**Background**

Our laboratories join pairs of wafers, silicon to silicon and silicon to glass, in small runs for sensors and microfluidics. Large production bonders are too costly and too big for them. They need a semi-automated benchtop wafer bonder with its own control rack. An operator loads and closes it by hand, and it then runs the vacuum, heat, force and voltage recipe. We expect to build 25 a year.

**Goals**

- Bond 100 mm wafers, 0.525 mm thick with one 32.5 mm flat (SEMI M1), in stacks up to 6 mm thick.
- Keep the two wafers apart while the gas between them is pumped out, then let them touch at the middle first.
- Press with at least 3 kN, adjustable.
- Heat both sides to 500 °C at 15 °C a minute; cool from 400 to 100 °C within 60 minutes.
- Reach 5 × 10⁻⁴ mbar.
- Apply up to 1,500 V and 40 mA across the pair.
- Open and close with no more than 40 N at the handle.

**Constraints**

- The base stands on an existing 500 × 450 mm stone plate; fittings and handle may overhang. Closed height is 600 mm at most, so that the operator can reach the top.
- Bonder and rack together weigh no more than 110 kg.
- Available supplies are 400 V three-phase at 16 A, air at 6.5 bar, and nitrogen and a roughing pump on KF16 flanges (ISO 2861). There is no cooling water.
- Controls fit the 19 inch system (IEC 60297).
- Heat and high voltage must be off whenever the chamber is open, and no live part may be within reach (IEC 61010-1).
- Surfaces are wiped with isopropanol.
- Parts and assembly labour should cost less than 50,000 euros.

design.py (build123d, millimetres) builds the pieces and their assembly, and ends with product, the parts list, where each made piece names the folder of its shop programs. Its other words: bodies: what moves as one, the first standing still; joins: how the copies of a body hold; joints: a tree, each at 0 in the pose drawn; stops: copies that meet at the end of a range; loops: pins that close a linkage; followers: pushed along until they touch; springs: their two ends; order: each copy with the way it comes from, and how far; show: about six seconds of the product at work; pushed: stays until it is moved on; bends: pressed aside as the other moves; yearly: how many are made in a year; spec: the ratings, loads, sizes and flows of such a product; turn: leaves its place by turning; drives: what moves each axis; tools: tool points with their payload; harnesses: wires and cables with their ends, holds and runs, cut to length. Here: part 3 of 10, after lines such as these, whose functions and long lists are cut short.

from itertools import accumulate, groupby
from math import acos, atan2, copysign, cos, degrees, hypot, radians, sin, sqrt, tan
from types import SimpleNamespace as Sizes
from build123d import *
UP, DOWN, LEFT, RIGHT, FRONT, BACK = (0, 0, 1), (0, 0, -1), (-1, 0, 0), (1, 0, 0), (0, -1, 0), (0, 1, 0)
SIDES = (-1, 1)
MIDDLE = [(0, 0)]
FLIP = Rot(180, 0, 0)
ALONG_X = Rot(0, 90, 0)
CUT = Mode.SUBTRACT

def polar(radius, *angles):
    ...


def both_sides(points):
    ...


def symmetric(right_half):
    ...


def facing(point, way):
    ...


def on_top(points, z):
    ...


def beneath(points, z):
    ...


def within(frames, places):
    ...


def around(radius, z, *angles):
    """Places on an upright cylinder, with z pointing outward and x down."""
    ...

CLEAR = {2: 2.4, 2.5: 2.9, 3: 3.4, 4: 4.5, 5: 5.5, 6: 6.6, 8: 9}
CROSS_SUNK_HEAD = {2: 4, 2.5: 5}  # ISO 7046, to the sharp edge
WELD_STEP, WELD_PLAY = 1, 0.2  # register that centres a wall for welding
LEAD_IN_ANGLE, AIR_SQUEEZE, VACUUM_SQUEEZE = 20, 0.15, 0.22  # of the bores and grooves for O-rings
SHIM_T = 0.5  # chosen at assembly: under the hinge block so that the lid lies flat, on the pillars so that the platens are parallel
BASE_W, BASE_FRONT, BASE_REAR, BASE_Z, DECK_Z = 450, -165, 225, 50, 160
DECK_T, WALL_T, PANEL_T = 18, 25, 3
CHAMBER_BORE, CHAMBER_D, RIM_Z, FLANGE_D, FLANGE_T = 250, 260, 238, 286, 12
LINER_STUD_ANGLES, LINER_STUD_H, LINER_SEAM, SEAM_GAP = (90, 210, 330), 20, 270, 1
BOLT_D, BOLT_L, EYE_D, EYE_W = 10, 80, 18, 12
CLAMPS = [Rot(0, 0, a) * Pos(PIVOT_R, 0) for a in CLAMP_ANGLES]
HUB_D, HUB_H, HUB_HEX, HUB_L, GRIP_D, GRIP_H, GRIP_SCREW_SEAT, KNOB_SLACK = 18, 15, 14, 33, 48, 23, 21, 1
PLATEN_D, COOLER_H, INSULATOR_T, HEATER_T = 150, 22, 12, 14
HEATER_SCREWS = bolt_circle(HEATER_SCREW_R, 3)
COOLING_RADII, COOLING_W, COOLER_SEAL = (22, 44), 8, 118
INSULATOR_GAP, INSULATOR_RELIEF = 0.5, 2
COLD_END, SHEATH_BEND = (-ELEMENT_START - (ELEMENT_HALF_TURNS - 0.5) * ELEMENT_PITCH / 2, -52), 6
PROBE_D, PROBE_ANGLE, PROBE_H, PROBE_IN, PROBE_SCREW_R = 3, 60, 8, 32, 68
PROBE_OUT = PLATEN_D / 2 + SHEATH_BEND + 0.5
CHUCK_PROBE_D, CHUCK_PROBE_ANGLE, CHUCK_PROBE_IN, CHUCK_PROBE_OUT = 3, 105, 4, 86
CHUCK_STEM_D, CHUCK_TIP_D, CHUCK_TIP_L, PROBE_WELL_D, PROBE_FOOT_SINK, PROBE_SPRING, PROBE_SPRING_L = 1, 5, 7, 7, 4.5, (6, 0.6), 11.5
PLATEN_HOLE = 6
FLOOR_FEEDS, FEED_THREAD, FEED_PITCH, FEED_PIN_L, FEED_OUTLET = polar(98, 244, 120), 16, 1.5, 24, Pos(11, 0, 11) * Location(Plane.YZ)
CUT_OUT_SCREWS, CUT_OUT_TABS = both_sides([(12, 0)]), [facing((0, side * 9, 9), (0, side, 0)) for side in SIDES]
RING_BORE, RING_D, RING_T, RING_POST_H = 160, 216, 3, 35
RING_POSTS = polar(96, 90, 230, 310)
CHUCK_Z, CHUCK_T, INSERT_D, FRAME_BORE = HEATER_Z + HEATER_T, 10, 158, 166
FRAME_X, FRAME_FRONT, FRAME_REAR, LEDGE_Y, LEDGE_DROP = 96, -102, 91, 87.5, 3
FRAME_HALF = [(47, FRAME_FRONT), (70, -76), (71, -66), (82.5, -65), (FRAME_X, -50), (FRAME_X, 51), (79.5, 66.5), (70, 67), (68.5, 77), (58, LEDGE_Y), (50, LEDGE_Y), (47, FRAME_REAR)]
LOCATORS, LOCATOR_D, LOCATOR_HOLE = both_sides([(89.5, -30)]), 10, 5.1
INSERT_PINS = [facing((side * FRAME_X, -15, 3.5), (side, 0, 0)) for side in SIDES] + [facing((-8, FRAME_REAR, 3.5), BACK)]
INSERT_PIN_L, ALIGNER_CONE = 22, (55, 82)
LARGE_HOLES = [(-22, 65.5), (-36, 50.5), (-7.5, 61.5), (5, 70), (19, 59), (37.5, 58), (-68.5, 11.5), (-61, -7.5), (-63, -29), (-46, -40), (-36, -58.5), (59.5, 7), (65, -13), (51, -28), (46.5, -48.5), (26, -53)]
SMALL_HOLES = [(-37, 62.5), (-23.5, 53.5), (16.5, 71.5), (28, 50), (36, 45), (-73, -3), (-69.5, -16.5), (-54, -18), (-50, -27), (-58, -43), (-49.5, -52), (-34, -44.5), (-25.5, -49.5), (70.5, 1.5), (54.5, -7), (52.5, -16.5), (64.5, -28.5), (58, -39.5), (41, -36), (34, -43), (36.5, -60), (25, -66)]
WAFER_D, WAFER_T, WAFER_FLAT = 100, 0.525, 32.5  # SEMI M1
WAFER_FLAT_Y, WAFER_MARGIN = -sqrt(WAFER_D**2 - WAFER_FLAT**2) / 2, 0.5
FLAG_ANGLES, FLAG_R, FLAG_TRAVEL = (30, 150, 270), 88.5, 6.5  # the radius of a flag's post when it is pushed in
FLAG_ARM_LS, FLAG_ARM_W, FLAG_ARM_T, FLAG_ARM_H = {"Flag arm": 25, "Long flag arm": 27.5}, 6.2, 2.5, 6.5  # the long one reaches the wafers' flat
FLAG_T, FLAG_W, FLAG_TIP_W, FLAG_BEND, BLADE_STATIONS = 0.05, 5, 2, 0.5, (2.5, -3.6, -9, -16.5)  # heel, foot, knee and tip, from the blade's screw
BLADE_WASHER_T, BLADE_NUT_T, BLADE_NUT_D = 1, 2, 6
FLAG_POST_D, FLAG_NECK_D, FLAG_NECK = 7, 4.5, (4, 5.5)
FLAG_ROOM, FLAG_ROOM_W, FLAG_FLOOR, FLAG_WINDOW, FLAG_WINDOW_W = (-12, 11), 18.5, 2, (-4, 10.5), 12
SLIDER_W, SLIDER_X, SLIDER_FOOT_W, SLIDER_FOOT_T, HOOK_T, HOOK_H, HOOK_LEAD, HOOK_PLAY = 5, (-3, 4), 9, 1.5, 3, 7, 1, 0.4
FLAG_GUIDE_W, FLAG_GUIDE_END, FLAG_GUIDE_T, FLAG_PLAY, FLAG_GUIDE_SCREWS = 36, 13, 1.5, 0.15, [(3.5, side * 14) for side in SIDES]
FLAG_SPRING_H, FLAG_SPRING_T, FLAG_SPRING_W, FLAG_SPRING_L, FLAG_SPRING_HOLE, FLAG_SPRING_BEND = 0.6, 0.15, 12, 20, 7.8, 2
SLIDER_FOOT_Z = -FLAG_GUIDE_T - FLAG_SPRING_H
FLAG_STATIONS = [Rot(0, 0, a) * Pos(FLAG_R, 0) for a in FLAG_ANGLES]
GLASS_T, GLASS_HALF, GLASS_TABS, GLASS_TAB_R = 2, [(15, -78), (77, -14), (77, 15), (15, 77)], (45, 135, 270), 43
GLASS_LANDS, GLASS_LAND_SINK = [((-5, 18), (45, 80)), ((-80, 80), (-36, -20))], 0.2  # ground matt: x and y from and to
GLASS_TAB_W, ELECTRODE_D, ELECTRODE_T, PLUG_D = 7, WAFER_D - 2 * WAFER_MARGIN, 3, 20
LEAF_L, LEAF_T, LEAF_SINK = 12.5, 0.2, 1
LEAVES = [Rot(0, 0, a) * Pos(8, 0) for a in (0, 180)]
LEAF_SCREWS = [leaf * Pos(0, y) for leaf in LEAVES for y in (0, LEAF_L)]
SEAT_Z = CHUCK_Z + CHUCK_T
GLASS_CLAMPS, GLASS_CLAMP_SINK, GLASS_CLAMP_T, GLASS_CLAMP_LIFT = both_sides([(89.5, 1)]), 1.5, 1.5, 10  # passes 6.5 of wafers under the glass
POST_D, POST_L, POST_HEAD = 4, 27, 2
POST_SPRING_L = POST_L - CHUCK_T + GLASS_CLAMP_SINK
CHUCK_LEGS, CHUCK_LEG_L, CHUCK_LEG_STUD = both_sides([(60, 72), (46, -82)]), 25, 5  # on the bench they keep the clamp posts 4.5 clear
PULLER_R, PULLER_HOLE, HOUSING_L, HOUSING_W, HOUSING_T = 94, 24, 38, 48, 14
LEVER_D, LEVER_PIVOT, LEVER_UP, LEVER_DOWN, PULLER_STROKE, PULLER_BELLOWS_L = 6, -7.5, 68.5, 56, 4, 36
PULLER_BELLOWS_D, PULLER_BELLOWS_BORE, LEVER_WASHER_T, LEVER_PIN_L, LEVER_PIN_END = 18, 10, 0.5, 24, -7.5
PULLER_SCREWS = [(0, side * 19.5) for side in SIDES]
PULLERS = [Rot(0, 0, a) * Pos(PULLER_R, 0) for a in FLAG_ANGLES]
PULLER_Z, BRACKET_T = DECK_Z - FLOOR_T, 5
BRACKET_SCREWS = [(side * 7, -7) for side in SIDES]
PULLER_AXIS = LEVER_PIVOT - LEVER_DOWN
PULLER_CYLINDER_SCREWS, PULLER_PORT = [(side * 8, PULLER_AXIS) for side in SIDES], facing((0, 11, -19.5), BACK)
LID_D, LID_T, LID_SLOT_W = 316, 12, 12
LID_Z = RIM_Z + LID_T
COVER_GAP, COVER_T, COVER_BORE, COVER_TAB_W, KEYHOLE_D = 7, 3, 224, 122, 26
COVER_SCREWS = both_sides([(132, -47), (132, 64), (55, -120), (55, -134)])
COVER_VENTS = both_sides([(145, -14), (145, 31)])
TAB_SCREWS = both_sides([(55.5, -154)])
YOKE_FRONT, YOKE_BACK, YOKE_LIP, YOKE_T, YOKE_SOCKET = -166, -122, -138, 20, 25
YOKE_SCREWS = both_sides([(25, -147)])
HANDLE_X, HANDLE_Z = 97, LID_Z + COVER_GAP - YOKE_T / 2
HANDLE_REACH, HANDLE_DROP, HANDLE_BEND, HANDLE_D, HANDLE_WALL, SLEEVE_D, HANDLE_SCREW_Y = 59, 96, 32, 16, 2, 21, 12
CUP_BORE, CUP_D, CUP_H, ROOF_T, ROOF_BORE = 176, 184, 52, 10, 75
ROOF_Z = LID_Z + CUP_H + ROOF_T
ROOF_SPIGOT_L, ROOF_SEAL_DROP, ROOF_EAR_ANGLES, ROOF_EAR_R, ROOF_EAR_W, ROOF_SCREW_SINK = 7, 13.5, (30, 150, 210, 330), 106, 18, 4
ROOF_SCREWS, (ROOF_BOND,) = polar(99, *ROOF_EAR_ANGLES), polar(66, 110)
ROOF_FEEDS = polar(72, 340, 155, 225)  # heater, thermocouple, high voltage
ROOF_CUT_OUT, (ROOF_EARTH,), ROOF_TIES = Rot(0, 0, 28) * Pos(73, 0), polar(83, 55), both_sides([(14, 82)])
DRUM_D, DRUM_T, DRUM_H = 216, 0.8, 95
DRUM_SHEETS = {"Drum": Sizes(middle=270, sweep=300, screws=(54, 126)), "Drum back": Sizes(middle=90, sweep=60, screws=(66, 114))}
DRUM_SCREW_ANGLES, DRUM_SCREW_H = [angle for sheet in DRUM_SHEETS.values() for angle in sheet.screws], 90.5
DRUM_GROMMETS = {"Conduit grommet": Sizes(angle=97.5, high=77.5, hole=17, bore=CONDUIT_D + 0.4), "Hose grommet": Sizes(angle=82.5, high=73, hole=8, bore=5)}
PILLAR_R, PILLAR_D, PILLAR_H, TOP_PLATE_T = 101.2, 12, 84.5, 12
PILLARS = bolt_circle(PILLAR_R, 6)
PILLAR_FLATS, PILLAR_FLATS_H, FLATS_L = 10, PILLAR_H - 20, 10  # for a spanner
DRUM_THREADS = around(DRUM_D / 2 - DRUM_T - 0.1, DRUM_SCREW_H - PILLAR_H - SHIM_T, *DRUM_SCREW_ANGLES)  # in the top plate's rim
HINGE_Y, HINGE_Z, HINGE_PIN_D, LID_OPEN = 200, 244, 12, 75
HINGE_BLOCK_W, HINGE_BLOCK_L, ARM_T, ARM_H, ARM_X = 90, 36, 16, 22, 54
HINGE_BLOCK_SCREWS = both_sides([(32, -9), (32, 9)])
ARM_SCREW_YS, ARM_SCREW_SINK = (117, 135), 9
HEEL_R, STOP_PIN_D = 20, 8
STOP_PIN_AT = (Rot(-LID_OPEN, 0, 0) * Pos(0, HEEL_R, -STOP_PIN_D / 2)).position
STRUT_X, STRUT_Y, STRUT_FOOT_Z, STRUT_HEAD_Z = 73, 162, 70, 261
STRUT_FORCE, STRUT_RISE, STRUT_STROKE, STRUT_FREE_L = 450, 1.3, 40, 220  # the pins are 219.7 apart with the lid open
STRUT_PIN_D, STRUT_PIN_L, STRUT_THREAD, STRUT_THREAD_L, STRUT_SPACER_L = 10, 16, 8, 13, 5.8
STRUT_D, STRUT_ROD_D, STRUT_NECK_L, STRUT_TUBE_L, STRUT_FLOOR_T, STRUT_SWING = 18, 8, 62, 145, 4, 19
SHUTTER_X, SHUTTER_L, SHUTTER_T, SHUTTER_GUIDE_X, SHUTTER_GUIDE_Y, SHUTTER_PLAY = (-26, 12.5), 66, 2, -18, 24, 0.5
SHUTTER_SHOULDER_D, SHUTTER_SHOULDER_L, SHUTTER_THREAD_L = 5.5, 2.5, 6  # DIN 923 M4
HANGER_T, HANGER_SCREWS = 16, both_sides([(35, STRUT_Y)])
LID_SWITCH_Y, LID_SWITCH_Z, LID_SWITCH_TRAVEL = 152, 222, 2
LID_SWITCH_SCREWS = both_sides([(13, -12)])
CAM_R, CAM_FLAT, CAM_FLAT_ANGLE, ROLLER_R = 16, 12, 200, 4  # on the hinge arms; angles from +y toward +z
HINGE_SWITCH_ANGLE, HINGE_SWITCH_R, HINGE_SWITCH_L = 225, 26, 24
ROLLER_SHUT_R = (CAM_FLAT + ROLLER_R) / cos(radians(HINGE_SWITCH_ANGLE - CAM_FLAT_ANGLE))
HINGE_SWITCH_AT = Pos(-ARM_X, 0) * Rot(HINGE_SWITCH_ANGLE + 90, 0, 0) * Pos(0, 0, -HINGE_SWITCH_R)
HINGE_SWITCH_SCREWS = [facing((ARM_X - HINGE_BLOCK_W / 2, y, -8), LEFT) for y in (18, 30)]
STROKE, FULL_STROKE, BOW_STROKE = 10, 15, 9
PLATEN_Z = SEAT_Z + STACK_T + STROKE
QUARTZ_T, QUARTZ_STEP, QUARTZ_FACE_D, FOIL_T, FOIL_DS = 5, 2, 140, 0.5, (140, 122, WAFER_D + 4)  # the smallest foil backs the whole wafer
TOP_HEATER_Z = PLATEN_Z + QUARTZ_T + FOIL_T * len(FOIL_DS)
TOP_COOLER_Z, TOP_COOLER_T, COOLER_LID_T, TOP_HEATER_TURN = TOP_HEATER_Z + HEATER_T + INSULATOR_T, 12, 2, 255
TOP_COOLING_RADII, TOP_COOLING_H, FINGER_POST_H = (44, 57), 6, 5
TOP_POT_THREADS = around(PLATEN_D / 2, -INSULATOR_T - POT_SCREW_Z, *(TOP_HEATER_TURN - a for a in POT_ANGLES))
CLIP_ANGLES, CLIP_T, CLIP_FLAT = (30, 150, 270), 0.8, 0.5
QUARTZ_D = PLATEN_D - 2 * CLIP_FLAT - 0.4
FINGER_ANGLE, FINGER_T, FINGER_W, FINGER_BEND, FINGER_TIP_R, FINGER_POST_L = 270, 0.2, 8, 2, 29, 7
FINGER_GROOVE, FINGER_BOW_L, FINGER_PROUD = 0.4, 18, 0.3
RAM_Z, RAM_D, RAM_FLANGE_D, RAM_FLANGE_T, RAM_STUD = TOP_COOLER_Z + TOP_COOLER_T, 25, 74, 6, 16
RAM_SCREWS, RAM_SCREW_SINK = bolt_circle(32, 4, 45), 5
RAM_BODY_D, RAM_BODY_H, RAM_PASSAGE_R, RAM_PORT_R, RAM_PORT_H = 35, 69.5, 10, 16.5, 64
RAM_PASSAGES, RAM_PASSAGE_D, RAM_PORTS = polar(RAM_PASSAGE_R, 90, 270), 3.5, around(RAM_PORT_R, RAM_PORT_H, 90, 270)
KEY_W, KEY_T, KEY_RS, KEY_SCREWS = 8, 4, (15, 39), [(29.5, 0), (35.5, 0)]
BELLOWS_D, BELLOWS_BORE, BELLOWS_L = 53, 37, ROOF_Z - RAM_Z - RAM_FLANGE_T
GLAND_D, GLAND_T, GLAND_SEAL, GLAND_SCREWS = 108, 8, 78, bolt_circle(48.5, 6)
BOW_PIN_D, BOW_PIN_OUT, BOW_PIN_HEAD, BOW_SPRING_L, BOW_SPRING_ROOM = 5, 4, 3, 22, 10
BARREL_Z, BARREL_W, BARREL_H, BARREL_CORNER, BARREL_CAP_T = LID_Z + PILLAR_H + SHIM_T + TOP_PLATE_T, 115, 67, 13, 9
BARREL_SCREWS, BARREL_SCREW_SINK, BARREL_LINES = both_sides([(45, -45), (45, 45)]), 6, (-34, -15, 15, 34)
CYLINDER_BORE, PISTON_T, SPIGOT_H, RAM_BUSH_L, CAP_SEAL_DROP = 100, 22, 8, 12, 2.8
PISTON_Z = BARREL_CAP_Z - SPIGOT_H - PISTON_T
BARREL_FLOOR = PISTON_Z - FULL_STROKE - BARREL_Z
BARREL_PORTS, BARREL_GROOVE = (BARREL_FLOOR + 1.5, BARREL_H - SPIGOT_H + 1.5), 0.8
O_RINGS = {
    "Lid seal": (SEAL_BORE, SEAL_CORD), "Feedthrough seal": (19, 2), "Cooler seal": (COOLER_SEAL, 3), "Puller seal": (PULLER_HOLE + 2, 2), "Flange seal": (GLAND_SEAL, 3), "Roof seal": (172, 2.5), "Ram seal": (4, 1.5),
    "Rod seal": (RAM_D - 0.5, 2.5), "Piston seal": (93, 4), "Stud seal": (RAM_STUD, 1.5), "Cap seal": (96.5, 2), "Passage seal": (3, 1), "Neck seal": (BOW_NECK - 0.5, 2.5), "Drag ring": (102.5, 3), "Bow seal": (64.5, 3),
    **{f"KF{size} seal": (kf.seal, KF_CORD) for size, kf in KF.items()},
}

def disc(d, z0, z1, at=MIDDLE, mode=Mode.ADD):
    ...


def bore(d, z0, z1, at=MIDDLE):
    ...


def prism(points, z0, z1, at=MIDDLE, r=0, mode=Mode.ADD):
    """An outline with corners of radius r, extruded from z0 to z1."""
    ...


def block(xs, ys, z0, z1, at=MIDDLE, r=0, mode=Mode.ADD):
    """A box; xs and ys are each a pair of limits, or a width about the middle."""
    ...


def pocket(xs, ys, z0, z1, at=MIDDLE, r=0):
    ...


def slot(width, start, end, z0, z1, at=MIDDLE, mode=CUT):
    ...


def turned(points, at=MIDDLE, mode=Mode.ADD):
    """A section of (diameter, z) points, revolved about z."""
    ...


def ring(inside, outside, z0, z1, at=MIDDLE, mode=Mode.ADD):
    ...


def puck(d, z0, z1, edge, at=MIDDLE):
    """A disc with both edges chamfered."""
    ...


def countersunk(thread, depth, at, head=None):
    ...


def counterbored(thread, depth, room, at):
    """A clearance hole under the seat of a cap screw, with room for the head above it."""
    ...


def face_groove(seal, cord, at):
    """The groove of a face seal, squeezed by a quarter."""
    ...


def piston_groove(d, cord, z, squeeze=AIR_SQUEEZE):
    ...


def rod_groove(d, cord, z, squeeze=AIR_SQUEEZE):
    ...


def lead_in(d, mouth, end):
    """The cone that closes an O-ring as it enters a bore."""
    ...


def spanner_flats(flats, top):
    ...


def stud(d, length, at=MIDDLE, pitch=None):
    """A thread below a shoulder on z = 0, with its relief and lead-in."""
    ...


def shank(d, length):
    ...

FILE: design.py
def make_stage_ring():
    with BuildPart() as stage:
        ring(RING_BORE, RING_D, 0, RING_T)
        bore(CLEAR[4], 0, RING_T, RING_POSTS)
        bore(LOCATOR_HOLE, 0, RING_T, LOCATORS)
        bore(12, 0, RING_T, GLASS_CLAMPS)
        bore(14, 0, RING_T, CHUCK_LEGS)  # the chuck's legs hang free in these
        bore(12, 0, RING_T, [COLD_END, *polar(PROBE_OUT, PROBE_ANGLE)])  # pass the cold end and the thermocouple
        slot(LEVER_D + 3, (0, 0), (PULLER_STROKE + 1, 0), 0, RING_T, PULLERS)
    return stage.part


def make_locating_pin():
    """Its play lets the chuck grow as it warms."""
    d, tip = LOCATOR_D - 0.5, SEAT_Z - DECK_Z - RING_POST_H - RING_T
    with BuildPart() as pin:
        turned([(0, 0), (d, 0), (d, tip - 6), (2, tip), (0, tip)])
        stud(5, 10)
    return pin.part


def make_puller_housing():
    # Seals on the floor's underside, z = 0, and carries the lever's pivot
    with BuildPart() as housing:
        block(HOUSING_L, HOUSING_W, -HOUSING_T, 0, r=3)
        pocket(8.5, LEVER_D + 2 * LEVER_WASHER_T + 0.1, -HOUSING_T, -3, r=1.5)
        bore(PULLER_BELLOWS_BORE - 0.5, -3, 0)
        face_groove(PULLER_HOLE + 2, 2, MIDDLE)
        bore(CLEAR[4], -HOUSING_T, 0, PULLER_SCREWS)
        bore(3, LEVER_PIN_END - 1, HOUSING_W / 2, [facing((0, 0, LEVER_PIVOT), BACK)])  # a fixing screw shuts the pin in
        bore(4, -10, 0, [facing((-HOUSING_L / 2, y, z), LEFT) for y, z in BRACKET_SCREWS])
    return housing.part


def make_puller_lever():
    # Rocks about its origin; the ball moves the flag, the fork takes the cylinder's pin
    across = Location(Plane.XZ)
    with BuildPart() as lever:
        disc(LEVER_D, -LEVER_DOWN - 4, LEVER_UP - 10)
        turned([(0, LEVER_UP - 10), (LEVER_D, LEVER_UP - 10), (4, LEVER_UP - 7), (4, LEVER_UP), (0, LEVER_UP)])
        with Locations((0, 0, LEVER_UP)):
            Sphere(LEVER_D / 2)
        bore(3.05, -LEVER_D, LEVER_D, [across])
        pocket(2 * LEVER_D, 3, -LEVER_DOWN - 4, -LEVER_DOWN + 7, [(0, side * 3) for side in SIDES])
        slot(3.05, (0, -LEVER_DOWN - 6), (0, -LEVER_DOWN + 0.5), -LEVER_D, LEVER_D, [across])
    return lever.part


def make_lever_collar():
    # Closes the bellows; its thin neck is welded to the lever
    with BuildPart() as collar:
        turned([(LEVER_D + 0.05, 0), (PULLER_BELLOWS_D, 0), (PULLER_BELLOWS_D, 1.5), (LEVER_D + 3, 1.5), (LEVER_D + 3, 4), (LEVER_D + 0.05, 4)])
    return collar.part


def make_puller_bracket():
    with BuildPart() as bracket:
        block(26, (PULLER_AXIS - 9, -1), 0, BRACKET_T, r=2)
        bore(CLEAR[4], 0, BRACKET_T, BRACKET_SCREWS)
        bore(CLEAR[3], 0, BRACKET_T, PULLER_CYLINDER_SCREWS)
        bore(9, 0, BRACKET_T, [(0, PULLER_AXIS)])
    return bracket.part


def make_puller_cylinder():
    with BuildPart() as cylinder:
        block(14, 22, -24, 0, r=1)
        bore(10, -8 - PULLER_STROKE - 4, -8)
        bore(4.05, -8, 0)
        bore(5, -5, 0, [PULLER_PORT])
        bore(3, -8, 0, [(0, y) for y, _ in PULLER_CYLINDER_SCREWS])
    return cylinder.part


def make_puller_rod():
    """The small cylinder's piston and rod, run out, with its clevis."""
    pin = HOUSING_L / 2 + BRACKET_T
    with BuildPart() as rod:
        disc(9.95, -12, -8)
        disc(4, -8, pin - 10)
        disc(8, pin - 10, pin + 4)
        pocket(10, 3.2, pin - 5, pin + 4)
        bore(3, -4, 4, [facing((0, 0, pin), BACK)])
    return rod.part


# ---------------------------------------------------------------- bond chuck


def make_chuck_frame():
    with BuildPart() as frame:
        prism(symmetric(FRAME_HALF), 0, CHUCK_T, r=3)
        bore(FRAME_BORE, 0, CHUCK_T)
        pocket(2 * FRAME_X, 30, CHUCK_T - LEDGE_DROP, CHUCK_T, [(0, side * (LEDGE_Y + 15.5)) for side in SIDES])
        pocket(FLAG_ROOM, FLAG_ROOM_W, FLAG_FLOOR, CHUCK_T, FLAG_STATIONS, r=3)
        pocket(FLAG_WINDOW, FLAG_WINDOW_W, 0, CHUCK_T, FLAG_STATIONS, r=2.5)
        bore(3, 0, 5.5, within(FLAG_STATIONS, on_top(FLAG_GUIDE_SCREWS, 0)))
        bore(LOCATOR_D, 0, CHUCK_T, LOCATORS)
        slot(7, (0, 0), (0, 19), CHUCK_T - GLASS_CLAMP_SINK, CHUCK_T, GLASS_CLAMPS)
        bore(POST_D, 0, CHUCK_T, GLASS_CLAMPS)
        bore(3, -INSERT_PIN_L, 0, INSERT_PINS)
        bore(4, 0, CHUCK_LEG_STUD + 3, CHUCK_LEGS)
        # Cone, groove and holes by which an aligner holds the chuck
        turned([(0, -3), (6, 0), (0, 0)], [Pos(*ALIGNER_CONE, CHUCK_T)], CUT)
        slot(6, (-74, -50.5), (-71.5, -46.5), CHUCK_T - 2, CHUCK_T)
        bore(4, CHUCK_T - 3, CHUCK_T, [(-40, 83.5), (40, 83.5), (71.5, -47), (51, -76)])
        bore(2, 0, CHUCK_T, both_sides([(25, -95)]))
    return frame.part


def make_chuck_insert():
    """The holes round the lapped seat keep its heat from the frame."""
    with BuildPart() as insert:
        disc(INSERT_D, 0, CHUCK_T)
        pocket((WAFER_D / 2 + 1, INSERT_D), 31, 0, CHUCK_T, [Rot(0, 0, a) for a in FLAG_ANGLES], r=10)
        horns = [e for e in insert.edges().filter_by(Axis.Z) if abs(e.center().Y) > 1 and e.center().length > INSERT_D / 2 - 1]
        fillet(horns, 4)
        bore(13.5, 0, CHUCK_T, LARGE_HOLES)
        bore(6, 0, CHUCK_T, SMALL_HOLES)
        ring(92, 95, CHUCK_T - 0.5, CHUCK_T, mode=CUT)
        bore(3.1, -INSERT_PIN_L - 3, 0, INSERT_PINS)
        bore(CHUCK_TIP_D + 2, 0, CHUCK_PROBE_IN)  # the thermocouple's tip bears on its flat floor
    return insert.part


def make_flag_guide():
    # Lies under the frame's window; its slot guides the slider and ends its travel
    with BuildPart() as guide:
        block((FLAG_ROOM[0], FLAG_GUIDE_END), FLAG_GUIDE_W, -FLAG_GUIDE_T, 0, r=4)
        bore(FRAME_BORE, -FLAG_GUIDE_T, 0, [(-FLAG_R, 0)])
        pocket((SLIDER_X[0], SLIDER_X[1] + FLAG_TRAVEL), SLIDER_W + FLAG_PLAY, -FLAG_GUIDE_T, 0, r=1.5)
        bore(CLEAR[3], -FLAG_GUIDE_T, 0, FLAG_GUIDE_SCREWS)
    return guide.part


def make_flag_slider():
    # Runs in the guide's slot. Its hook drops outside the puller's ball, which draws the flag and goes back without it
    under, hook = SLIDER_FOOT_Z, PULLER_R - FLAG_R + LEVER_D / 2 + HOOK_PLAY
    sole, toe = under - SLIDER_FOOT_T, under - HOOK_H
    side = [(-4, under), (-4, sole), (hook, sole), (hook, toe + HOOK_LEAD), (hook + HOOK_LEAD, toe), (hook + HOOK_T, toe), (hook + HOOK_T, under)]
    with BuildPart() as slider:
        block(SLIDER_X, SLIDER_W, under, 0, r=1.5)
        prism(side, -SLIDER_FOOT_W / 2, SLIDER_FOOT_W / 2, [Location(Plane.XZ)])
        bore(2.5, sole, 0)
    return slider.part


def make_flag_post():
    """Carries the arm through the frame's window; its foot rides on the guide."""
    with BuildPart() as post:
        ring(CLEAR[2.5], FLAG_POST_D, 0, FLAG_ARM_H)
        ring(FLAG_NECK_D, FLAG_POST_D + 1, *FLAG_NECK, mode=CUT)
    return post.part


def flag_spring_line():
    low, high = FLAG_SPRING_T / 2, FLAG_SPRING_H - FLAG_SPRING_T / 2
    return [(-FLAG_SPRING_L / 2, high), (-FLAG_SPRING_L / 4, low), (FLAG_SPRING_L / 4, low), (FLAG_SPRING_L / 2, high)]


def make_flag_spring():
    # Lies on the slider's foot and rubs under the guide, so that the flag stays where it is put
    with BuildPart() as leaf:
        bent_strip(flag_spring_line(), FLAG_SPRING_T, FLAG_SPRING_W, FLAG_SPRING_BEND)
        bore(FLAG_SPRING_HOLE, 0, FLAG_SPRING_H)
    return leaf.part


def make_flag_arm(name):
    tip = (-FLAG_ARM_LS[name], 0)
    with BuildPart() as arm:
        slot(FLAG_ARM_W, (0, 0), tip, 0, FLAG_ARM_T, mode=Mode.ADD)
        countersunk(2.5, FLAG_ARM_T, on_top(MIDDLE, FLAG_ARM_T), CROSS_SUNK_HEAD[2.5])
        bore(CLEAR[2], 0, FLAG_ARM_T, [tip])
    return arm.part

def make_blade_washer():
    with BuildPart() as washer:
        disc(BLADE_NUT_D, 0, BLADE_WASHER_T)
        countersunk(2, BLADE_WASHER_T, on_top(MIDDLE, BLADE_WASHER_T), CROSS_SUNK_HEAD[2])
    return washer.part


def make_blade_nut():
    with BuildPart() as nut:
        ring(2, BLADE_NUT_D, 0, BLADE_NUT_T)
        pocket(1.5, 1, BLADE_NUT_T - 0.8, BLADE_NUT_T, both_sides([(BLADE_NUT_D / 2 - 0.6, 0)]))
    return nut.part


def bent_strip(points, thickness, width, radius):
    """A strip of that width along y, whose middle line runs through points in x and z."""
    with BuildSketch(Plane.XZ) as section:
        with BuildLine():
            middle = FilletPolyline(*points, radius=radius + thickness / 2, mode=Mode.PRIVATE)
            a, b = (Wire(middle.edges()).offset_2d(thickness / 2, side=side, closed=False) for side in (Side.LEFT, Side.RIGHT))
            add([a, b])
            for end in (a @ 0, a @ 1):
                Line(end, min((b @ 0, b @ 1), key=lambda p: (p - end).length))
        make_face()
    extrude(section.sketch, width / 2, both=True)


def flag_blade_line():
    """z = 0 is the arm's underside; the tip lies on the lower wafer."""
    low, high = -FLAG_T / 2, CHUCK_T + WAFER_T + FLAG_T / 2 - FLAG_ARM_H
    return list(zip(BLADE_STATIONS, (low, low, high, high)))


def flag_blade_widths():
    """At heel, foot and knee, and where the round tip begins."""
    heel, foot, knee, tip = BLADE_STATIONS
    nose = tip + FLAG_TIP_W / 2
    return [(heel, FLAG_W), (foot, FLAG_W), (knee, FLAG_W - (FLAG_W - FLAG_TIP_W) * (foot - knee) / (foot - nose)), (nose, FLAG_TIP_W)]


def make_flag_blade():
    """Slopes up from under the arm and tapers to a round tip, which goes between the wafers."""
    widths = flag_blade_widths()
    with BuildPart() as blade:
        bent_strip(flag_blade_line(), FLAG_T, FLAG_W + 1, FLAG_BEND)
        with BuildSketch(Plane.XY.offset(-1)) as plan:
            Polygon(*[(x, w / 2) for x, w in widths], *[(x, -w / 2) for x, w in reversed(widths)], align=None)
            with Locations((widths[-1][0], 0)):
                Circle(FLAG_TIP_W / 2)
        extrude(plan.sketch, CHUCK_T, dir=UP, mode=Mode.INTERSECT)
        bore(CLEAR[2], -1, 1)
    return blade.part


def make_clamp_post():
    # The spring lies round the thick part, whose shoulder ends the lift
    with BuildPart() as post:
        disc(POST_D - 0.05, -POST_L, 0)
        disc(5, -POST_L, POST_SPRING_L - POST_L - GLASS_CLAMP_LIFT)
        disc(8, -POST_L - POST_HEAD, -POST_L)
        bore(2, -6, 0)
    return post.part


def make_clamp_arm():
    with BuildPart() as arm:
        slot(5.5, (0, 0), (0, 14), 0, GLASS_CLAMP_T, mode=Mode.ADD)
        bore(CLEAR[2], 0, GLASS_CLAMP_T)
    return arm.part


def make_wafer():
    with BuildPart() as wafer:
        disc(WAFER_D, 0, WAFER_T)
        pocket(WAFER_D, (-WAFER_D, WAFER_FLAT_Y), 0, WAFER_T)
    return wafer.part


def make_clamping_glass():
    """Bears on the upper wafer with three tabs."""
    with BuildPart() as glass:
        prism(symmetric(GLASS_HALF), 0, GLASS_T, r=3)
        with BuildSketch() as window:
            Circle(WAFER_D / 2 + WAFER_MARGIN)
            with Locations((0, WAFER_FLAT_Y - WAFER_MARGIN)):
                Rectangle(WAFER_D, WAFER_D, align=(Align.CENTER, Align.MAX), mode=CUT)
            with Locations(*(Rot(0, 0, a) * Pos(GLASS_TAB_R, 0) for a in GLASS_TABS)):
                Rectangle(20, GLASS_TAB_W, align=(Align.MIN, Align.CENTER), mode=CUT)
            fillet(window.vertices(), 2.2)
        extrude(window.sketch, GLASS_T, mode=CUT)
        for land in GLASS_LANDS:
            pocket(*land, GLASS_T - GLASS_LAND_SINK, GLASS_T)
    return glass.part


def leaf_seats():
    pocket(5, (-3, LEAF_L + 3), ELECTRODE_T - LEAF_SINK, ELECTRODE_T, LEAVES, r=1.5)
    bore(2, 0, ELECTRODE_T, LEAF_SCREWS)


def make_electrode():
    """Stays inside the wafers' edge, so that the high voltage doesn't flash over to the chuck."""
    with BuildPart() as electrode:
        ring(PLUG_D + 2, ELECTRODE_D, 0, ELECTRODE_T)
        pocket(WAFER_D, (-WAFER_D, WAFER_FLAT_Y + WAFER_MARGIN), 0, ELECTRODE_T)
        pocket((GLASS_TAB_R - WAFER_MARGIN, WAFER_D), GLASS_TAB_W + 3, 0, ELECTRODE_T, [Rot(0, 0, a) for a in GLASS_TABS], r=2)
        leaf_seats()
    return electrode.part


def make_electrode_plug():
    """Hangs on two leaves and passes the bow pin's force to the wafers."""
    with BuildPart() as plug:
        disc(PLUG_D, 0, ELECTRODE_T)
        leaf_seats()
    return plug.part


def make_electrode_leaf():
    with BuildPart() as leaf:
        slot(4.4, (0, 0), (0, LEAF_L), 0, LEAF_T, mode=Mode.ADD)
        bore(CLEAR[2], 0, LEAF_T, [(0, 0), (0, LEAF_L)])
    return leaf.part


# ---------------------------------------------------------------- lid, handle and hinge


def make_lid():
    """z = 0 is the sealing face."""
    with BuildPart() as lid:
        puck(LID_D, 0, LID_T, 1)
        bore(CUP_BORE, 0, LID_T)
        slot(LID_SLOT_W, ((LID_SLOT_W - BOLT_D) / 2, 0), (20, 0), 0, LID_T, CLAMPS)
        bore(4, -12, 0, around(LID_D / 2, LID_T / 2, 270))
        # The cup's register and blind threads
        bore(CUP_D + WELD_PLAY, LID_T - WELD_STEP, LID_T)
        bore(6, LID_T - 10, LID_T, [*PILLARS, *YOKE_SCREWS, *both_sides([(ARM_X, y) for y in ARM_SCREW_YS])])
        bore(2.5, LID_T - 7, LID_T, COVER_SCREWS)
        bore(5, LID_T - 10, LID_T, ROOF_SCREWS)
    return lid.part


def make_cup_wall():
    with BuildPart() as wall:
        ring(CUP_BORE, CUP_D, -WELD_STEP, CUP_H)
        lead_in(CUP_BORE, CUP_H, CUP_H - 2)
    return wall.part


def make_cup_roof():
    # Carries ram, top heater and feedthroughs, which are built and wired on it in the open; its spigot seals in the cup
    spigot = -ROOF_T - ROOF_SPIGOT_L
    with BuildPart() as roof:
        with BuildSketch() as outline:
            for angle in ROOF_EAR_ANGLES[:2]:
                Rectangle(2 * ROOF_EAR_R + 2, ROOF_EAR_W, rotation=angle)
            Circle(ROOF_EAR_R, mode=Mode.INTERSECT)
            Circle(CUP_D / 2)
            fillet(outline.vertices().filter_by(lambda corner: corner.center().length < CUP_D / 2 + 1), 9)
        extrude(outline.sketch, -ROOF_T)
        turned([(CUP_BORE - 10, -ROOF_T), (CUP_BORE - 0.1, -ROOF_T), (CUP_BORE - 0.1, spigot + 0.5), (CUP_BORE - 1.1, spigot), (CUP_BORE - 10, spigot)])
        piston_groove(CUP_BORE, O_RINGS["Roof seal"][1], -ROOF_SEAL_DROP, VACUUM_SQUEEZE)
        bore(ROOF_BORE, -ROOF_T, 0)
        counterbored(5, ROOF_T, ROOF_T, on_top(ROOF_SCREWS, -ROOF_SCREW_SINK))
        bore(FEED_THREAD, -ROOF_T, 0, ROOF_FEEDS)
        bore(4, -7, 0, [*GLAND_SCREWS, ROOF_EARTH])
        bore(4, -ROOF_T, 8 - ROOF_T, [ROOF_BOND])
        bore(3, -7, 0, [*ROOF_TIES, *within([ROOF_CUT_OUT], on_top(CUT_OUT_SCREWS, 0))])
    return roof.part


def make_lid_cover():
    with BuildPart() as cover:
        disc(LID_D, 0, COVER_T)
        block(COVER_TAB_W, (YOKE_FRONT, -COVER_BORE / 2), 0, COVER_T, r=4)
        bore(COVER_BORE, 0, COVER_T)
        bore(KEYHOLE_D, 0, COVER_T, CLAMPS)
        pocket((0, 20), HUB_D + 4, 0, COVER_T, CLAMPS)
        bore(8, 0, COVER_T, COVER_VENTS)
        bore(CLEAR[6], 0, COVER_T, TAB_SCREWS)
        countersunk(2.5, COVER_T, on_top(COVER_SCREWS, COVER_T))
        pocket(2 * ARM_X + ARM_T + 4, (0, LID_D), 0, COVER_T)  # gap for the hinge arms
    return cover.part


def make_handle_yoke():
    """Hugs the lid's rim and laps over its top; the origin lies on its front, between the handle's ends."""
    lid = Pos(0, -YOKE_FRONT, LID_Z - HANDLE_Z)
    front = Location(Plane.XZ)
    with BuildPart() as yoke:
        slot(YOKE_T, (-HANDLE_X, 0), (HANDLE_X, 0), YOKE_FRONT - YOKE_BACK, 0, [front], Mode.ADD)
        bore(LID_D, -YOKE_T, 0, [lid])
        with BuildSketch(lid):
            Circle(LID_D / 2)
            with Locations((0, YOKE_LIP)):
                Rectangle(LID_D, LID_D, align=(Align.CENTER, Align.MAX), mode=CUT)
        extrude(amount=YOKE_T, mode=CUT)
        bore(HANDLE_D + 0.1, -YOKE_SOCKET, 0, [front * Pos(side * HANDLE_X, 0) for side in SIDES])
        bore(6, YOKE_T / 2 - 13, YOKE_T / 2, [(x, y - YOKE_FRONT) for x, y in TAB_SCREWS])
        countersunk(4, 12, [front * Pos(0, RIM_Z + LID_T / 2 - HANDLE_Z)])
        countersunk(6, COVER_GAP, [lid * place for place in on_top(YOKE_SCREWS, COVER_GAP)])
        seats = beneath(both_sides([(HANDLE_X, HANDLE_SCREW_Y)]), 0.8 - YOKE_T / 2)
        counterbored(4, 3, 2, seats)
    return yoke.part


def handle_sweep(outside, inside, start):
    half = [(HANDLE_X, start, 0), (HANDLE_X, -HANDLE_REACH, 0), (HANDLE_X, -HANDLE_REACH, -HANDLE_DROP)]
    with BuildLine() as path:
        FilletPolyline(*half, *((-x, y, z) for x, y, z in reversed(half)), radius=HANDLE_BEND)
    with BuildSketch(Plane(origin=half[0], z_dir=FRONT)) as section:
        Circle(outside / 2)
        Circle(inside / 2, mode=CUT)
    sweep(section.sketch, path.line)


def make_handle_tube():
    with BuildPart() as tube:
        handle_sweep(HANDLE_D, HANDLE_D - 2 * HANDLE_WALL, YOKE_SOCKET)
        bore(4, -HANDLE_D, 0, both_sides([(HANDLE_X, HANDLE_SCREW_Y)]))
    return tube.part


def make_handle_sleeve():
    with BuildPart() as sleeve:
        handle_sweep(SLEEVE_D, HANDLE_D, 0)
    return sleeve.part


def drum_sheet(name):
    """An arc of the drum's wall, which is screwed to the top plate at both seams."""
    sheet = DRUM_SHEETS[name]
    sweep = sheet.sweep - degrees(2 * SEAM_GAP / (DRUM_D - DRUM_T))
    with BuildSketch(Plane.XZ.rotated((0, 0, sheet.middle - sweep / 2))) as section, Locations((DRUM_D / 2, 0)):
        Rectangle(DRUM_T, DRUM_H, align=(Align.MAX, Align.MIN))
    revolve(section.sketch, Axis.Z, sweep)
    bore(CLEAR[3], -5, 1, around(DRUM_D / 2, DRUM_SCREW_H, *sheet.screws))


def make_drum():
    """No line passes through it: with its two screws out it lifts off over the dial, and lays cut-out, feedthroughs and cooling fitting open."""
    with BuildPart() as drum:
        drum_sheet("Drum")
    return drum.part


def make_drum_back():
    # Carries the grommets, and stays when the drum is lifted off
    with BuildPart() as back:
        drum_sheet("Drum back")
        for grommet in DRUM_GROMMETS.values():
            bore(grommet.hole, -5, 1, around(DRUM_D / 2, grommet.high, grommet.angle))
    return back.part


def make_grommet(name):
    sizes = DRUM_GROMMETS[name]
    with BuildPart() as grommet:
        puck(sizes.hole + 4, -2.2, 2.2, 0.5)
        ring(sizes.hole, sizes.hole + 5, -0.7, 0.7, mode=CUT)
        bore(sizes.bore, -2.2, 2.2)
    return grommet.part


def make_pillar():
    with BuildPart() as pillar:
        disc(PILLAR_D, 0, PILLAR_H)
        stud(6, 7)
        bore(6, PILLAR_H - 17, PILLAR_H)
        spanner_flats(PILLAR_FLATS, PILLAR_FLATS_H)
    return pillar.part


def make_top_plate():
    """Six lobes centre the drum; warm air leaves between them."""
    with BuildPart() as plate:
        with BuildSketch() as outline:
            for angle in (0, 60, 120):
                Rectangle(DRUM_D + 10, 38, rotation=angle)
            Circle(DRUM_D / 2 - DRUM_T - 0.1, mode=Mode.INTERSECT)
            Circle(DRUM_D / 2 - 5)
            fillet(outline.vertices().filter_by(lambda corner: corner.center().length < DRUM_D / 2 - 4), 3)
        extrude(outline.sketch, TOP_PLATE_T)
        bore(CLEAR[6], 0, TOP_PLATE_T, PILLARS)
        # Threads for drum and cylinder, and under this a window for the ram and a relief for its cooling hose
        bore(6, 0, TOP_PLATE_T, BARREL_SCREWS)
        bore(3, -10, 0, DRUM_THREADS)
        pocket(RAM_BODY_D + 5, (-32, 52), 0, TOP_PLATE_T, r=10)
        pocket(RAM_BODY_D + 5, (0, 78), 0, TOP_PLATE_T / 2, r=10)
    return plate.part


def make_hinge_block():
    # The origin lies on the hinge's axis
    foot, half = DECK_Z + SHIM_T - HINGE_Z, HINGE_BLOCK_W / 2
    with BuildPart() as hinge:
        block(HINGE_BLOCK_W, HINGE_BLOCK_L, foot, 16)
        chamfer(hinge.edges().filter_by(Axis.X).group_by(Axis.Z)[-1], 9)
        bore(HINGE_PIN_D, -half, half, [ALONG_X])
        bore(STOP_PIN_D, -half, half, [Pos(STOP_PIN_AT) * ALONG_X])
        bore(6, 0, 16)
        bore(6, 0, HINGE_BLOCK_L / 2, [facing(STOP_PIN_AT, BACK)])
        bore(8, foot, foot + 22, HINGE_BLOCK_SCREWS)
        bore(4, -12, 0, within([HINGE_SWITCH_AT], HINGE_SWITCH_SCREWS))
        bore(4, -12, 0, [facing((x, -HINGE_BLOCK_L / 2, LID_SWITCH_Z + z - HINGE_Z), FRONT) for x, z in LID_SWITCH_SCREWS])
    return hinge.part


def make_hinge_shim():
    with BuildPart() as shim:
        block(HINGE_BLOCK_W - 1, HINGE_BLOCK_L - 1, 0, SHIM_T, r=2)
        bore(CLEAR[8], 0, SHIM_T, HINGE_BLOCK_SCREWS)
    return shim.part


def make_hinge_arm():
    # The origin lies on the hinge's axis; the heel lands on the stop pin, and the cam drives the hinge switch open as the lid rises
    foot, toe, rim = LID_Z - HINGE_Z, ARM_SCREW_YS[0] - 9 - HINGE_Y, STRUT_Y - 8 - HINGE_Y
    top, side = foot + ARM_H, Location(Plane.YZ)
    half = degrees(acos(CAM_FLAT / CAM_R))
    root, nose = (CAM_FLAT / cos(radians(CAM_FLAT_ANGLE)), 0), *polar(CAM_R, CAM_FLAT_ANGLE + half)
    with BuildPart() as arm:
        with BuildSketch(Plane.YZ) as outline:
            with BuildLine():
                Polyline((CAM_R, 0), (25, 0), (25, 10), (-20, top), (toe, top), (toe, foot), (rim, foot), root, nose)
                ThreePointArc(nose, (0, -CAM_R), (CAM_R, 0))
            make_face()
            fillet(outline.vertices(), 3)
        extrude(amount=ARM_T / 2, both=True)
        bore(HINGE_PIN_D + 2, -ARM_T, ARM_T, [side])
        bore(STRUT_THREAD, -ARM_T, ARM_T, [side * Pos(STRUT_Y - HINGE_Y, STRUT_HEAD_Z - HINGE_Z)])
        counterbored(6, ARM_H, ARM_H, on_top([(0, y - HINGE_Y) for y in ARM_SCREW_YS], top - ARM_SCREW_SINK))
    return arm.part


def make_hinge_bush():
    with BuildPart() as bush:
        ring(HINGE_PIN_D + 0.03, HINGE_PIN_D + 2, 0, ARM_T)
        ring(HINGE_PIN_D + 0.03, 20, -0.95, 0)
    return bush.part


def make_hinge_pin():
    # A flat takes the set screw
    half = ARM_X + ARM_T / 2 + 1
    with BuildPart() as pin:
        puck(HINGE_PIN_D - 0.02, -half, half, 1)
        pocket((-HINGE_PIN_D, 1 - HINGE_PIN_D / 2), HINGE_PIN_D, -5, 5)
    return pin.part


def make_strut_hanger():
    # Hangs under the deck and takes the gas springs' feet; the air lines pass its window
    foot, half = STRUT_FOOT_Z - DECK_Z + DECK_T, ARM_X + ARM_T / 2
    with BuildPart() as hanger:
        prism(symmetric([(half, foot - 10), (half, foot + 10), (half - 14, foot + 30), (half - 14, 0)]), -HANGER_T / 2, HANGER_T / 2, [Location(Plane.XZ)], r=6)
        pocket(76, (foot + 8, -23), -HANGER_T, HANGER_T, [Location(Plane.XZ)], r=8)
        bore(6, -18, 0, [(x, 0) for x, _ in HANGER_SCREWS])
        bore(STRUT_THREAD, -STRUT_THREAD_L - 5, 0, [facing((side * half, 0, foot), (side, 0, 0)) for side in SIDES])
    return hanger.part


def strut_eye():
    Sphere(STRUT_D / 2)
    block(10, 2 * STRUT_D, -STRUT_D, STRUT_D, mode=Mode.INTERSECT)
    bore(STRUT_PIN_D + 0.1, -5, 5, [ALONG_X])


def make_gas_spring_tube():
    with BuildPart() as tube:
        strut_eye()
        disc(STRUT_ROD_D, -STRUT_NECK_L - 1, -6)
        puck(STRUT_D, -STRUT_TUBE_L, -STRUT_NECK_L, 1.5)
        bore(STRUT_ROD_D + 0.1, -STRUT_TUBE_L, -STRUT_NECK_L - STRUT_FLOOR_T)
    return tube.part


def make_gas_spring_rod():
    with BuildPart() as rod:
        strut_eye()
        disc(STRUT_ROD_D, 6, STRUT_FREE_L - STRUT_STROKE - STRUT_NECK_L - STRUT_FLOOR_T)
    return rod.part


def make_slot_shutter():
    # The gas spring's tube carries it along the deck, so that the slot over the live sockets is shut at every angle of the lid
    with BuildPart() as shutter:
        block(SHUTTER_X, SHUTTER_L, 0, SHUTTER_T, r=5)
        slot(STRUT_D + SHUTTER_PLAY, (0, -SHUTTER_PLAY / 2), (0, SHUTTER_PLAY / 2), 0, SHUTTER_T)
        slot(SHUTTER_SHOULDER_D + 0.3, (SHUTTER_GUIDE_X, -SHUTTER_GUIDE_Y), (SHUTTER_GUIDE_X, SHUTTER_GUIDE_Y), 0, SHUTTER_T)
    return shutter.part


def make_shutter_screw():
    """Its shoulder stands on z = 0."""
    top = SHUTTER_SHOULDER_L + 2.4
    with BuildPart() as screw:
        shank(4, SHUTTER_THREAD_L)
        disc(SHUTTER_SHOULDER_D, 0, SHUTTER_SHOULDER_L)
        disc(8.5, SHUTTER_SHOULDER_L, top)
        pocket(10, 1.2, top - 1.2, top)
    return screw.part


def make_lid_switch():
    """Plunger switch on the hinge block; the origin lies on the plunger's axis."""
    back = HINGE_Y - HINGE_BLOCK_L / 2 - LID_SWITCH_Y
    with BuildPart() as switch:
        block(16, (-7, back), -24, 0)
        block(36, (back - 3, back), -20, -4)
        bore(5.1, -14, 0)
        bore(CLEAR[4], -3, 0, [facing((x, back - 3, z), FRONT) for x, z in LID_SWITCH_SCREWS])
    return switch.part


def make_lid_plunger():
    with BuildPart() as plunger:
        puck(5, -12, RIM_Z - LID_SWITCH_Z, 1)
    return plunger.part


def make_hinge_switch():
    # Its plunger comes out at the origin; the ear lies on the hinge block's side
    side = ARM_X - HINGE_BLOCK_W / 2
    with BuildPart() as switch:
        block((-7, side), 14, -HINGE_SWITCH_L, 0)
        block((side - 3, side), (0, 35), -13, -3)
        bore(6.1, -14, 0)
        bore(CLEAR[4], 0, 3, HINGE_SWITCH_SCREWS)
    return switch.part


def make_hinge_plunger():
    reach = HINGE_SWITCH_R - ROLLER_SHUT_R
    with BuildPart() as plunger:
        disc(6, -10, reach)
        disc(2 * ROLLER_R, -2, 2, [Pos(0, 0, reach) * ALONG_X])
    return plunger.part


# ---------------------------------------------------------------- ram and top heater, all


def make_ram():
    """Cooling air runs down one passage to the top cooler and up the other; the keyway keeps the bellows from twisting."""
    shoulder, key = PISTON_Z - RAM_Z, ROOF_Z + GLAND_T - RAM_Z
    seal, cord = O_RINGS["Ram seal"]
    with BuildPart() as ram:
        disc(RAM_FLANGE_D, 0, RAM_FLANGE_T)
        puck(RAM_BODY_D, 1, RAM_BODY_H, 0.5)
        puck(RAM_D, 1, shoulder, 1)
        puck(RAM_STUD, 1, shoulder + PISTON_T + 16, 1.5)
        bore(4, 0, RAM_FLANGE_T, RAM_SCREWS)
        bore(BOW_SPRING_ROOM, 0, BOW_PIN_HEAD + BOW_SPRING_L - TOP_COOLER_T)
        bore(RAM_PASSAGE_D, 0, RAM_PORT_H + 1, RAM_PASSAGES)
        bore(seal + 2 * cord, 0, 0.75 * cord, RAM_PASSAGES)
        pocket(13, 20, 0, 5, RAM_PORTS)
        bore(5, -7.5, 0, RAM_PORTS)
        slot(KEY_W + 0.05, (0, key), (0, key + KEY_T + FULL_STROKE), KEY_RS[0] - 0.5, RAM_BODY_D, [Location(Plane.YZ)])
    return ram.part


def make_ram_key():
    with BuildPart() as key:
        block(KEY_RS, KEY_W, 0, KEY_T, r=0.5)
        bore(CLEAR[3], 0, KEY_T, KEY_SCREWS)
    return key.part


def make_bellows_flange():
    with BuildPart() as flange:
        ring(BELLOWS_BORE, GLAND_D, 0, GLAND_T)
        face_groove(GLAND_SEAL, 3, [FLIP])
        bore(CLEAR[4], 0, GLAND_T, GLAND_SCREWS)
        bore(3, GLAND_T - 5.5, GLAND_T, KEY_SCREWS)
    return flange.part


def top_cooler_holes(thickness, screw_hole):
    """The heater's screws, and a vent for the finger post's thread."""
    bore(screw_hole, 0, thickness, within([Rot(0, 0, TOP_HEATER_TURN)], on_top(HEATER_SCREWS, 0)))
    bore(2, 0, thickness, polar(PLATEN_D / 2 - 8.5, FINGER_ANGLE))


def make_top_cooler():
    """Two ring channels lie between the ram's passages; the lid is brazed over them."""
    top = TOP_COOLER_T - COOLER_LID_T
    with BuildPart() as cooler:
        ring(BOW_SPRING_ROOM, PLATEN_D, 0, top)
        for radius in TOP_COOLING_RADII:
            ring(2 * radius - COOLING_W, 2 * radius + COOLING_W, top - TOP_COOLING_H, top, mode=CUT)
        slot(COOLING_W - 1, (0, RAM_PASSAGE_R + 1.5), (0, TOP_COOLING_RADII[1]), top - TOP_COOLING_H, top, [Rot(0, 0, 0), Rot(0, 0, 180)])
        counterbored(4, top, top, beneath(RAM_SCREWS, RAM_SCREW_SINK))
        top_cooler_holes(top, 4)
        bore(3, -8, 0, [*around(PLATEN_D / 2, FINGER_POST_H, FINGER_ANGLE), *TOP_POT_THREADS])
    return cooler.part


def make_cooler_lid():
    with BuildPart() as lid:
        ring(BOW_SPRING_ROOM + 0.5, PLATEN_D, 0, COOLER_LID_T)
        bore(RAM_PASSAGE_D, 0, COOLER_LID_T, RAM_PASSAGES)
        bore(CLEAR[4], 0, COOLER_LID_T, RAM_SCREWS)
        top_cooler_holes(COOLER_LID_T, CLEAR[4])
    return lid.part


def make_pressure_insert():
    """Quartz plate that insulates the top heater; clips hold its stepped rim, and the contact finger lies in its groove."""
    with BuildPart() as insert:
        ring(PLATEN_HOLE, QUARTZ_D, QUARTZ_STEP, QUARTZ_T)
        chamfer(insert.edges().group_by(Axis.Z)[0].sort_by(SortBy.RADIUS)[-1], 0.5)
        ring(PLATEN_HOLE, QUARTZ_FACE_D, 0, QUARTZ_STEP)
        pocket((FINGER_TIP_R - 2, PLATEN_D), FINGER_W + 2, 0, FINGER_GROOVE, [Rot(0, 0, FINGER_ANGLE)])
    return insert.part


def make_insert_clip():
    """The origin lies where its screw enters the heater."""
    toe = PLATEN_Z + QUARTZ_STEP - CLIP_T / 2 - TOP_HEATER_Z - HEATER_T / 2
    with BuildPart() as clip:
        bent_strip([(CLIP_T / 2, 5), (CLIP_T / 2, toe), (-4, toe)], CLIP_T, 8, CLIP_T)
        bore(CLEAR[3], -1, 2, [ALONG_X])
    return clip.part


def contact_finger_line():
    face, tip = PLATEN_Z - TOP_COOLER_Z - FINGER_POST_H, FINGER_TIP_R - PLATEN_D / 2 - FINGER_POST_L
    tongue, crown = face + FINGER_GROOVE - FINGER_T / 2, face - FINGER_PROUD + FINGER_T / 2
    return [(FINGER_T / 2, 5), (FINGER_T / 2, tongue), (tip + FINGER_BOW_L, tongue), (tip + FINGER_BOW_L / 2, crown), (tip, tongue)]


def make_contact_finger():
    """The origin lies on the end of its ceramic post. The bow at its tip stands on the floor of the quartz's groove, and the electrode presses it flush with 3 N."""
    with BuildPart() as finger:
        bent_strip(contact_finger_line(), FINGER_T, FINGER_W, FINGER_BEND)
        bore(CLEAR[3], -1, 2, [ALONG_X])
    return finger.part


def make_bow_pin():
    """Its head rests on the insulator; z = 0 is the cooler's face."""
    with BuildPart() as pin:
        puck(BOW_PIN_D, PLATEN_Z - BOW_PIN_OUT - TOP_COOLER_Z, 2, 0.5)
        disc(BOW_SPRING_ROOM - 0.2, -INSULATOR_GAP, BOW_PIN_HEAD)
    return pin.part


# ---------------------------------------------------------------- cylinder and thickness dial


def barrel_outline():
    half, flat = BARREL_W / 2, BARREL_W / 2 - BARREL_CORNER
    return symmetric([(flat, -half), (half, -flat), (half, flat), (flat, half)])

def make_cylinder_barrel():
    faces = [Rot(0, 0, a) * Pos(BARREL_W / 2, 0) for a in range(0, 360, 90)]
    ports = [place for z in BARREL_PORTS for place in around(BARREL_W / 2 - BARREL_GROOVE, z, 90)]
    with BuildPart() as barrel:
        prism(barrel_outline(), 0, BARREL_H)
        pocket(2 * BARREL_GROOVE, 9, 0, BARREL_H, faces)
        prism([(-0.5, 0), (0.5, -1), (0.5, 1)], 0, BARREL_H, [face * Pos(0, y) for face in faces for y in BARREL_LINES], mode=CUT)
        bore(CLEAR[6], 0, BARREL_H, BARREL_SCREWS)
        # Bore, rod guide and air ports
        bore(CYLINDER_BORE, BARREL_FLOOR, BARREL_H)
        lead_in(CYLINDER_BORE, BARREL_H, BARREL_H - 2)
        bore(RAM_D + 0.2, 0, BARREL_H)
        bore(RAM_D + 3, 0, RAM_BUSH_L)
        rod_groove(RAM_D, 2.5, BARREL_FLOOR - 5)
        bore(5, -5, 0, ports)
        bore(2.5, -10, 0, ports)
    return barrel.part
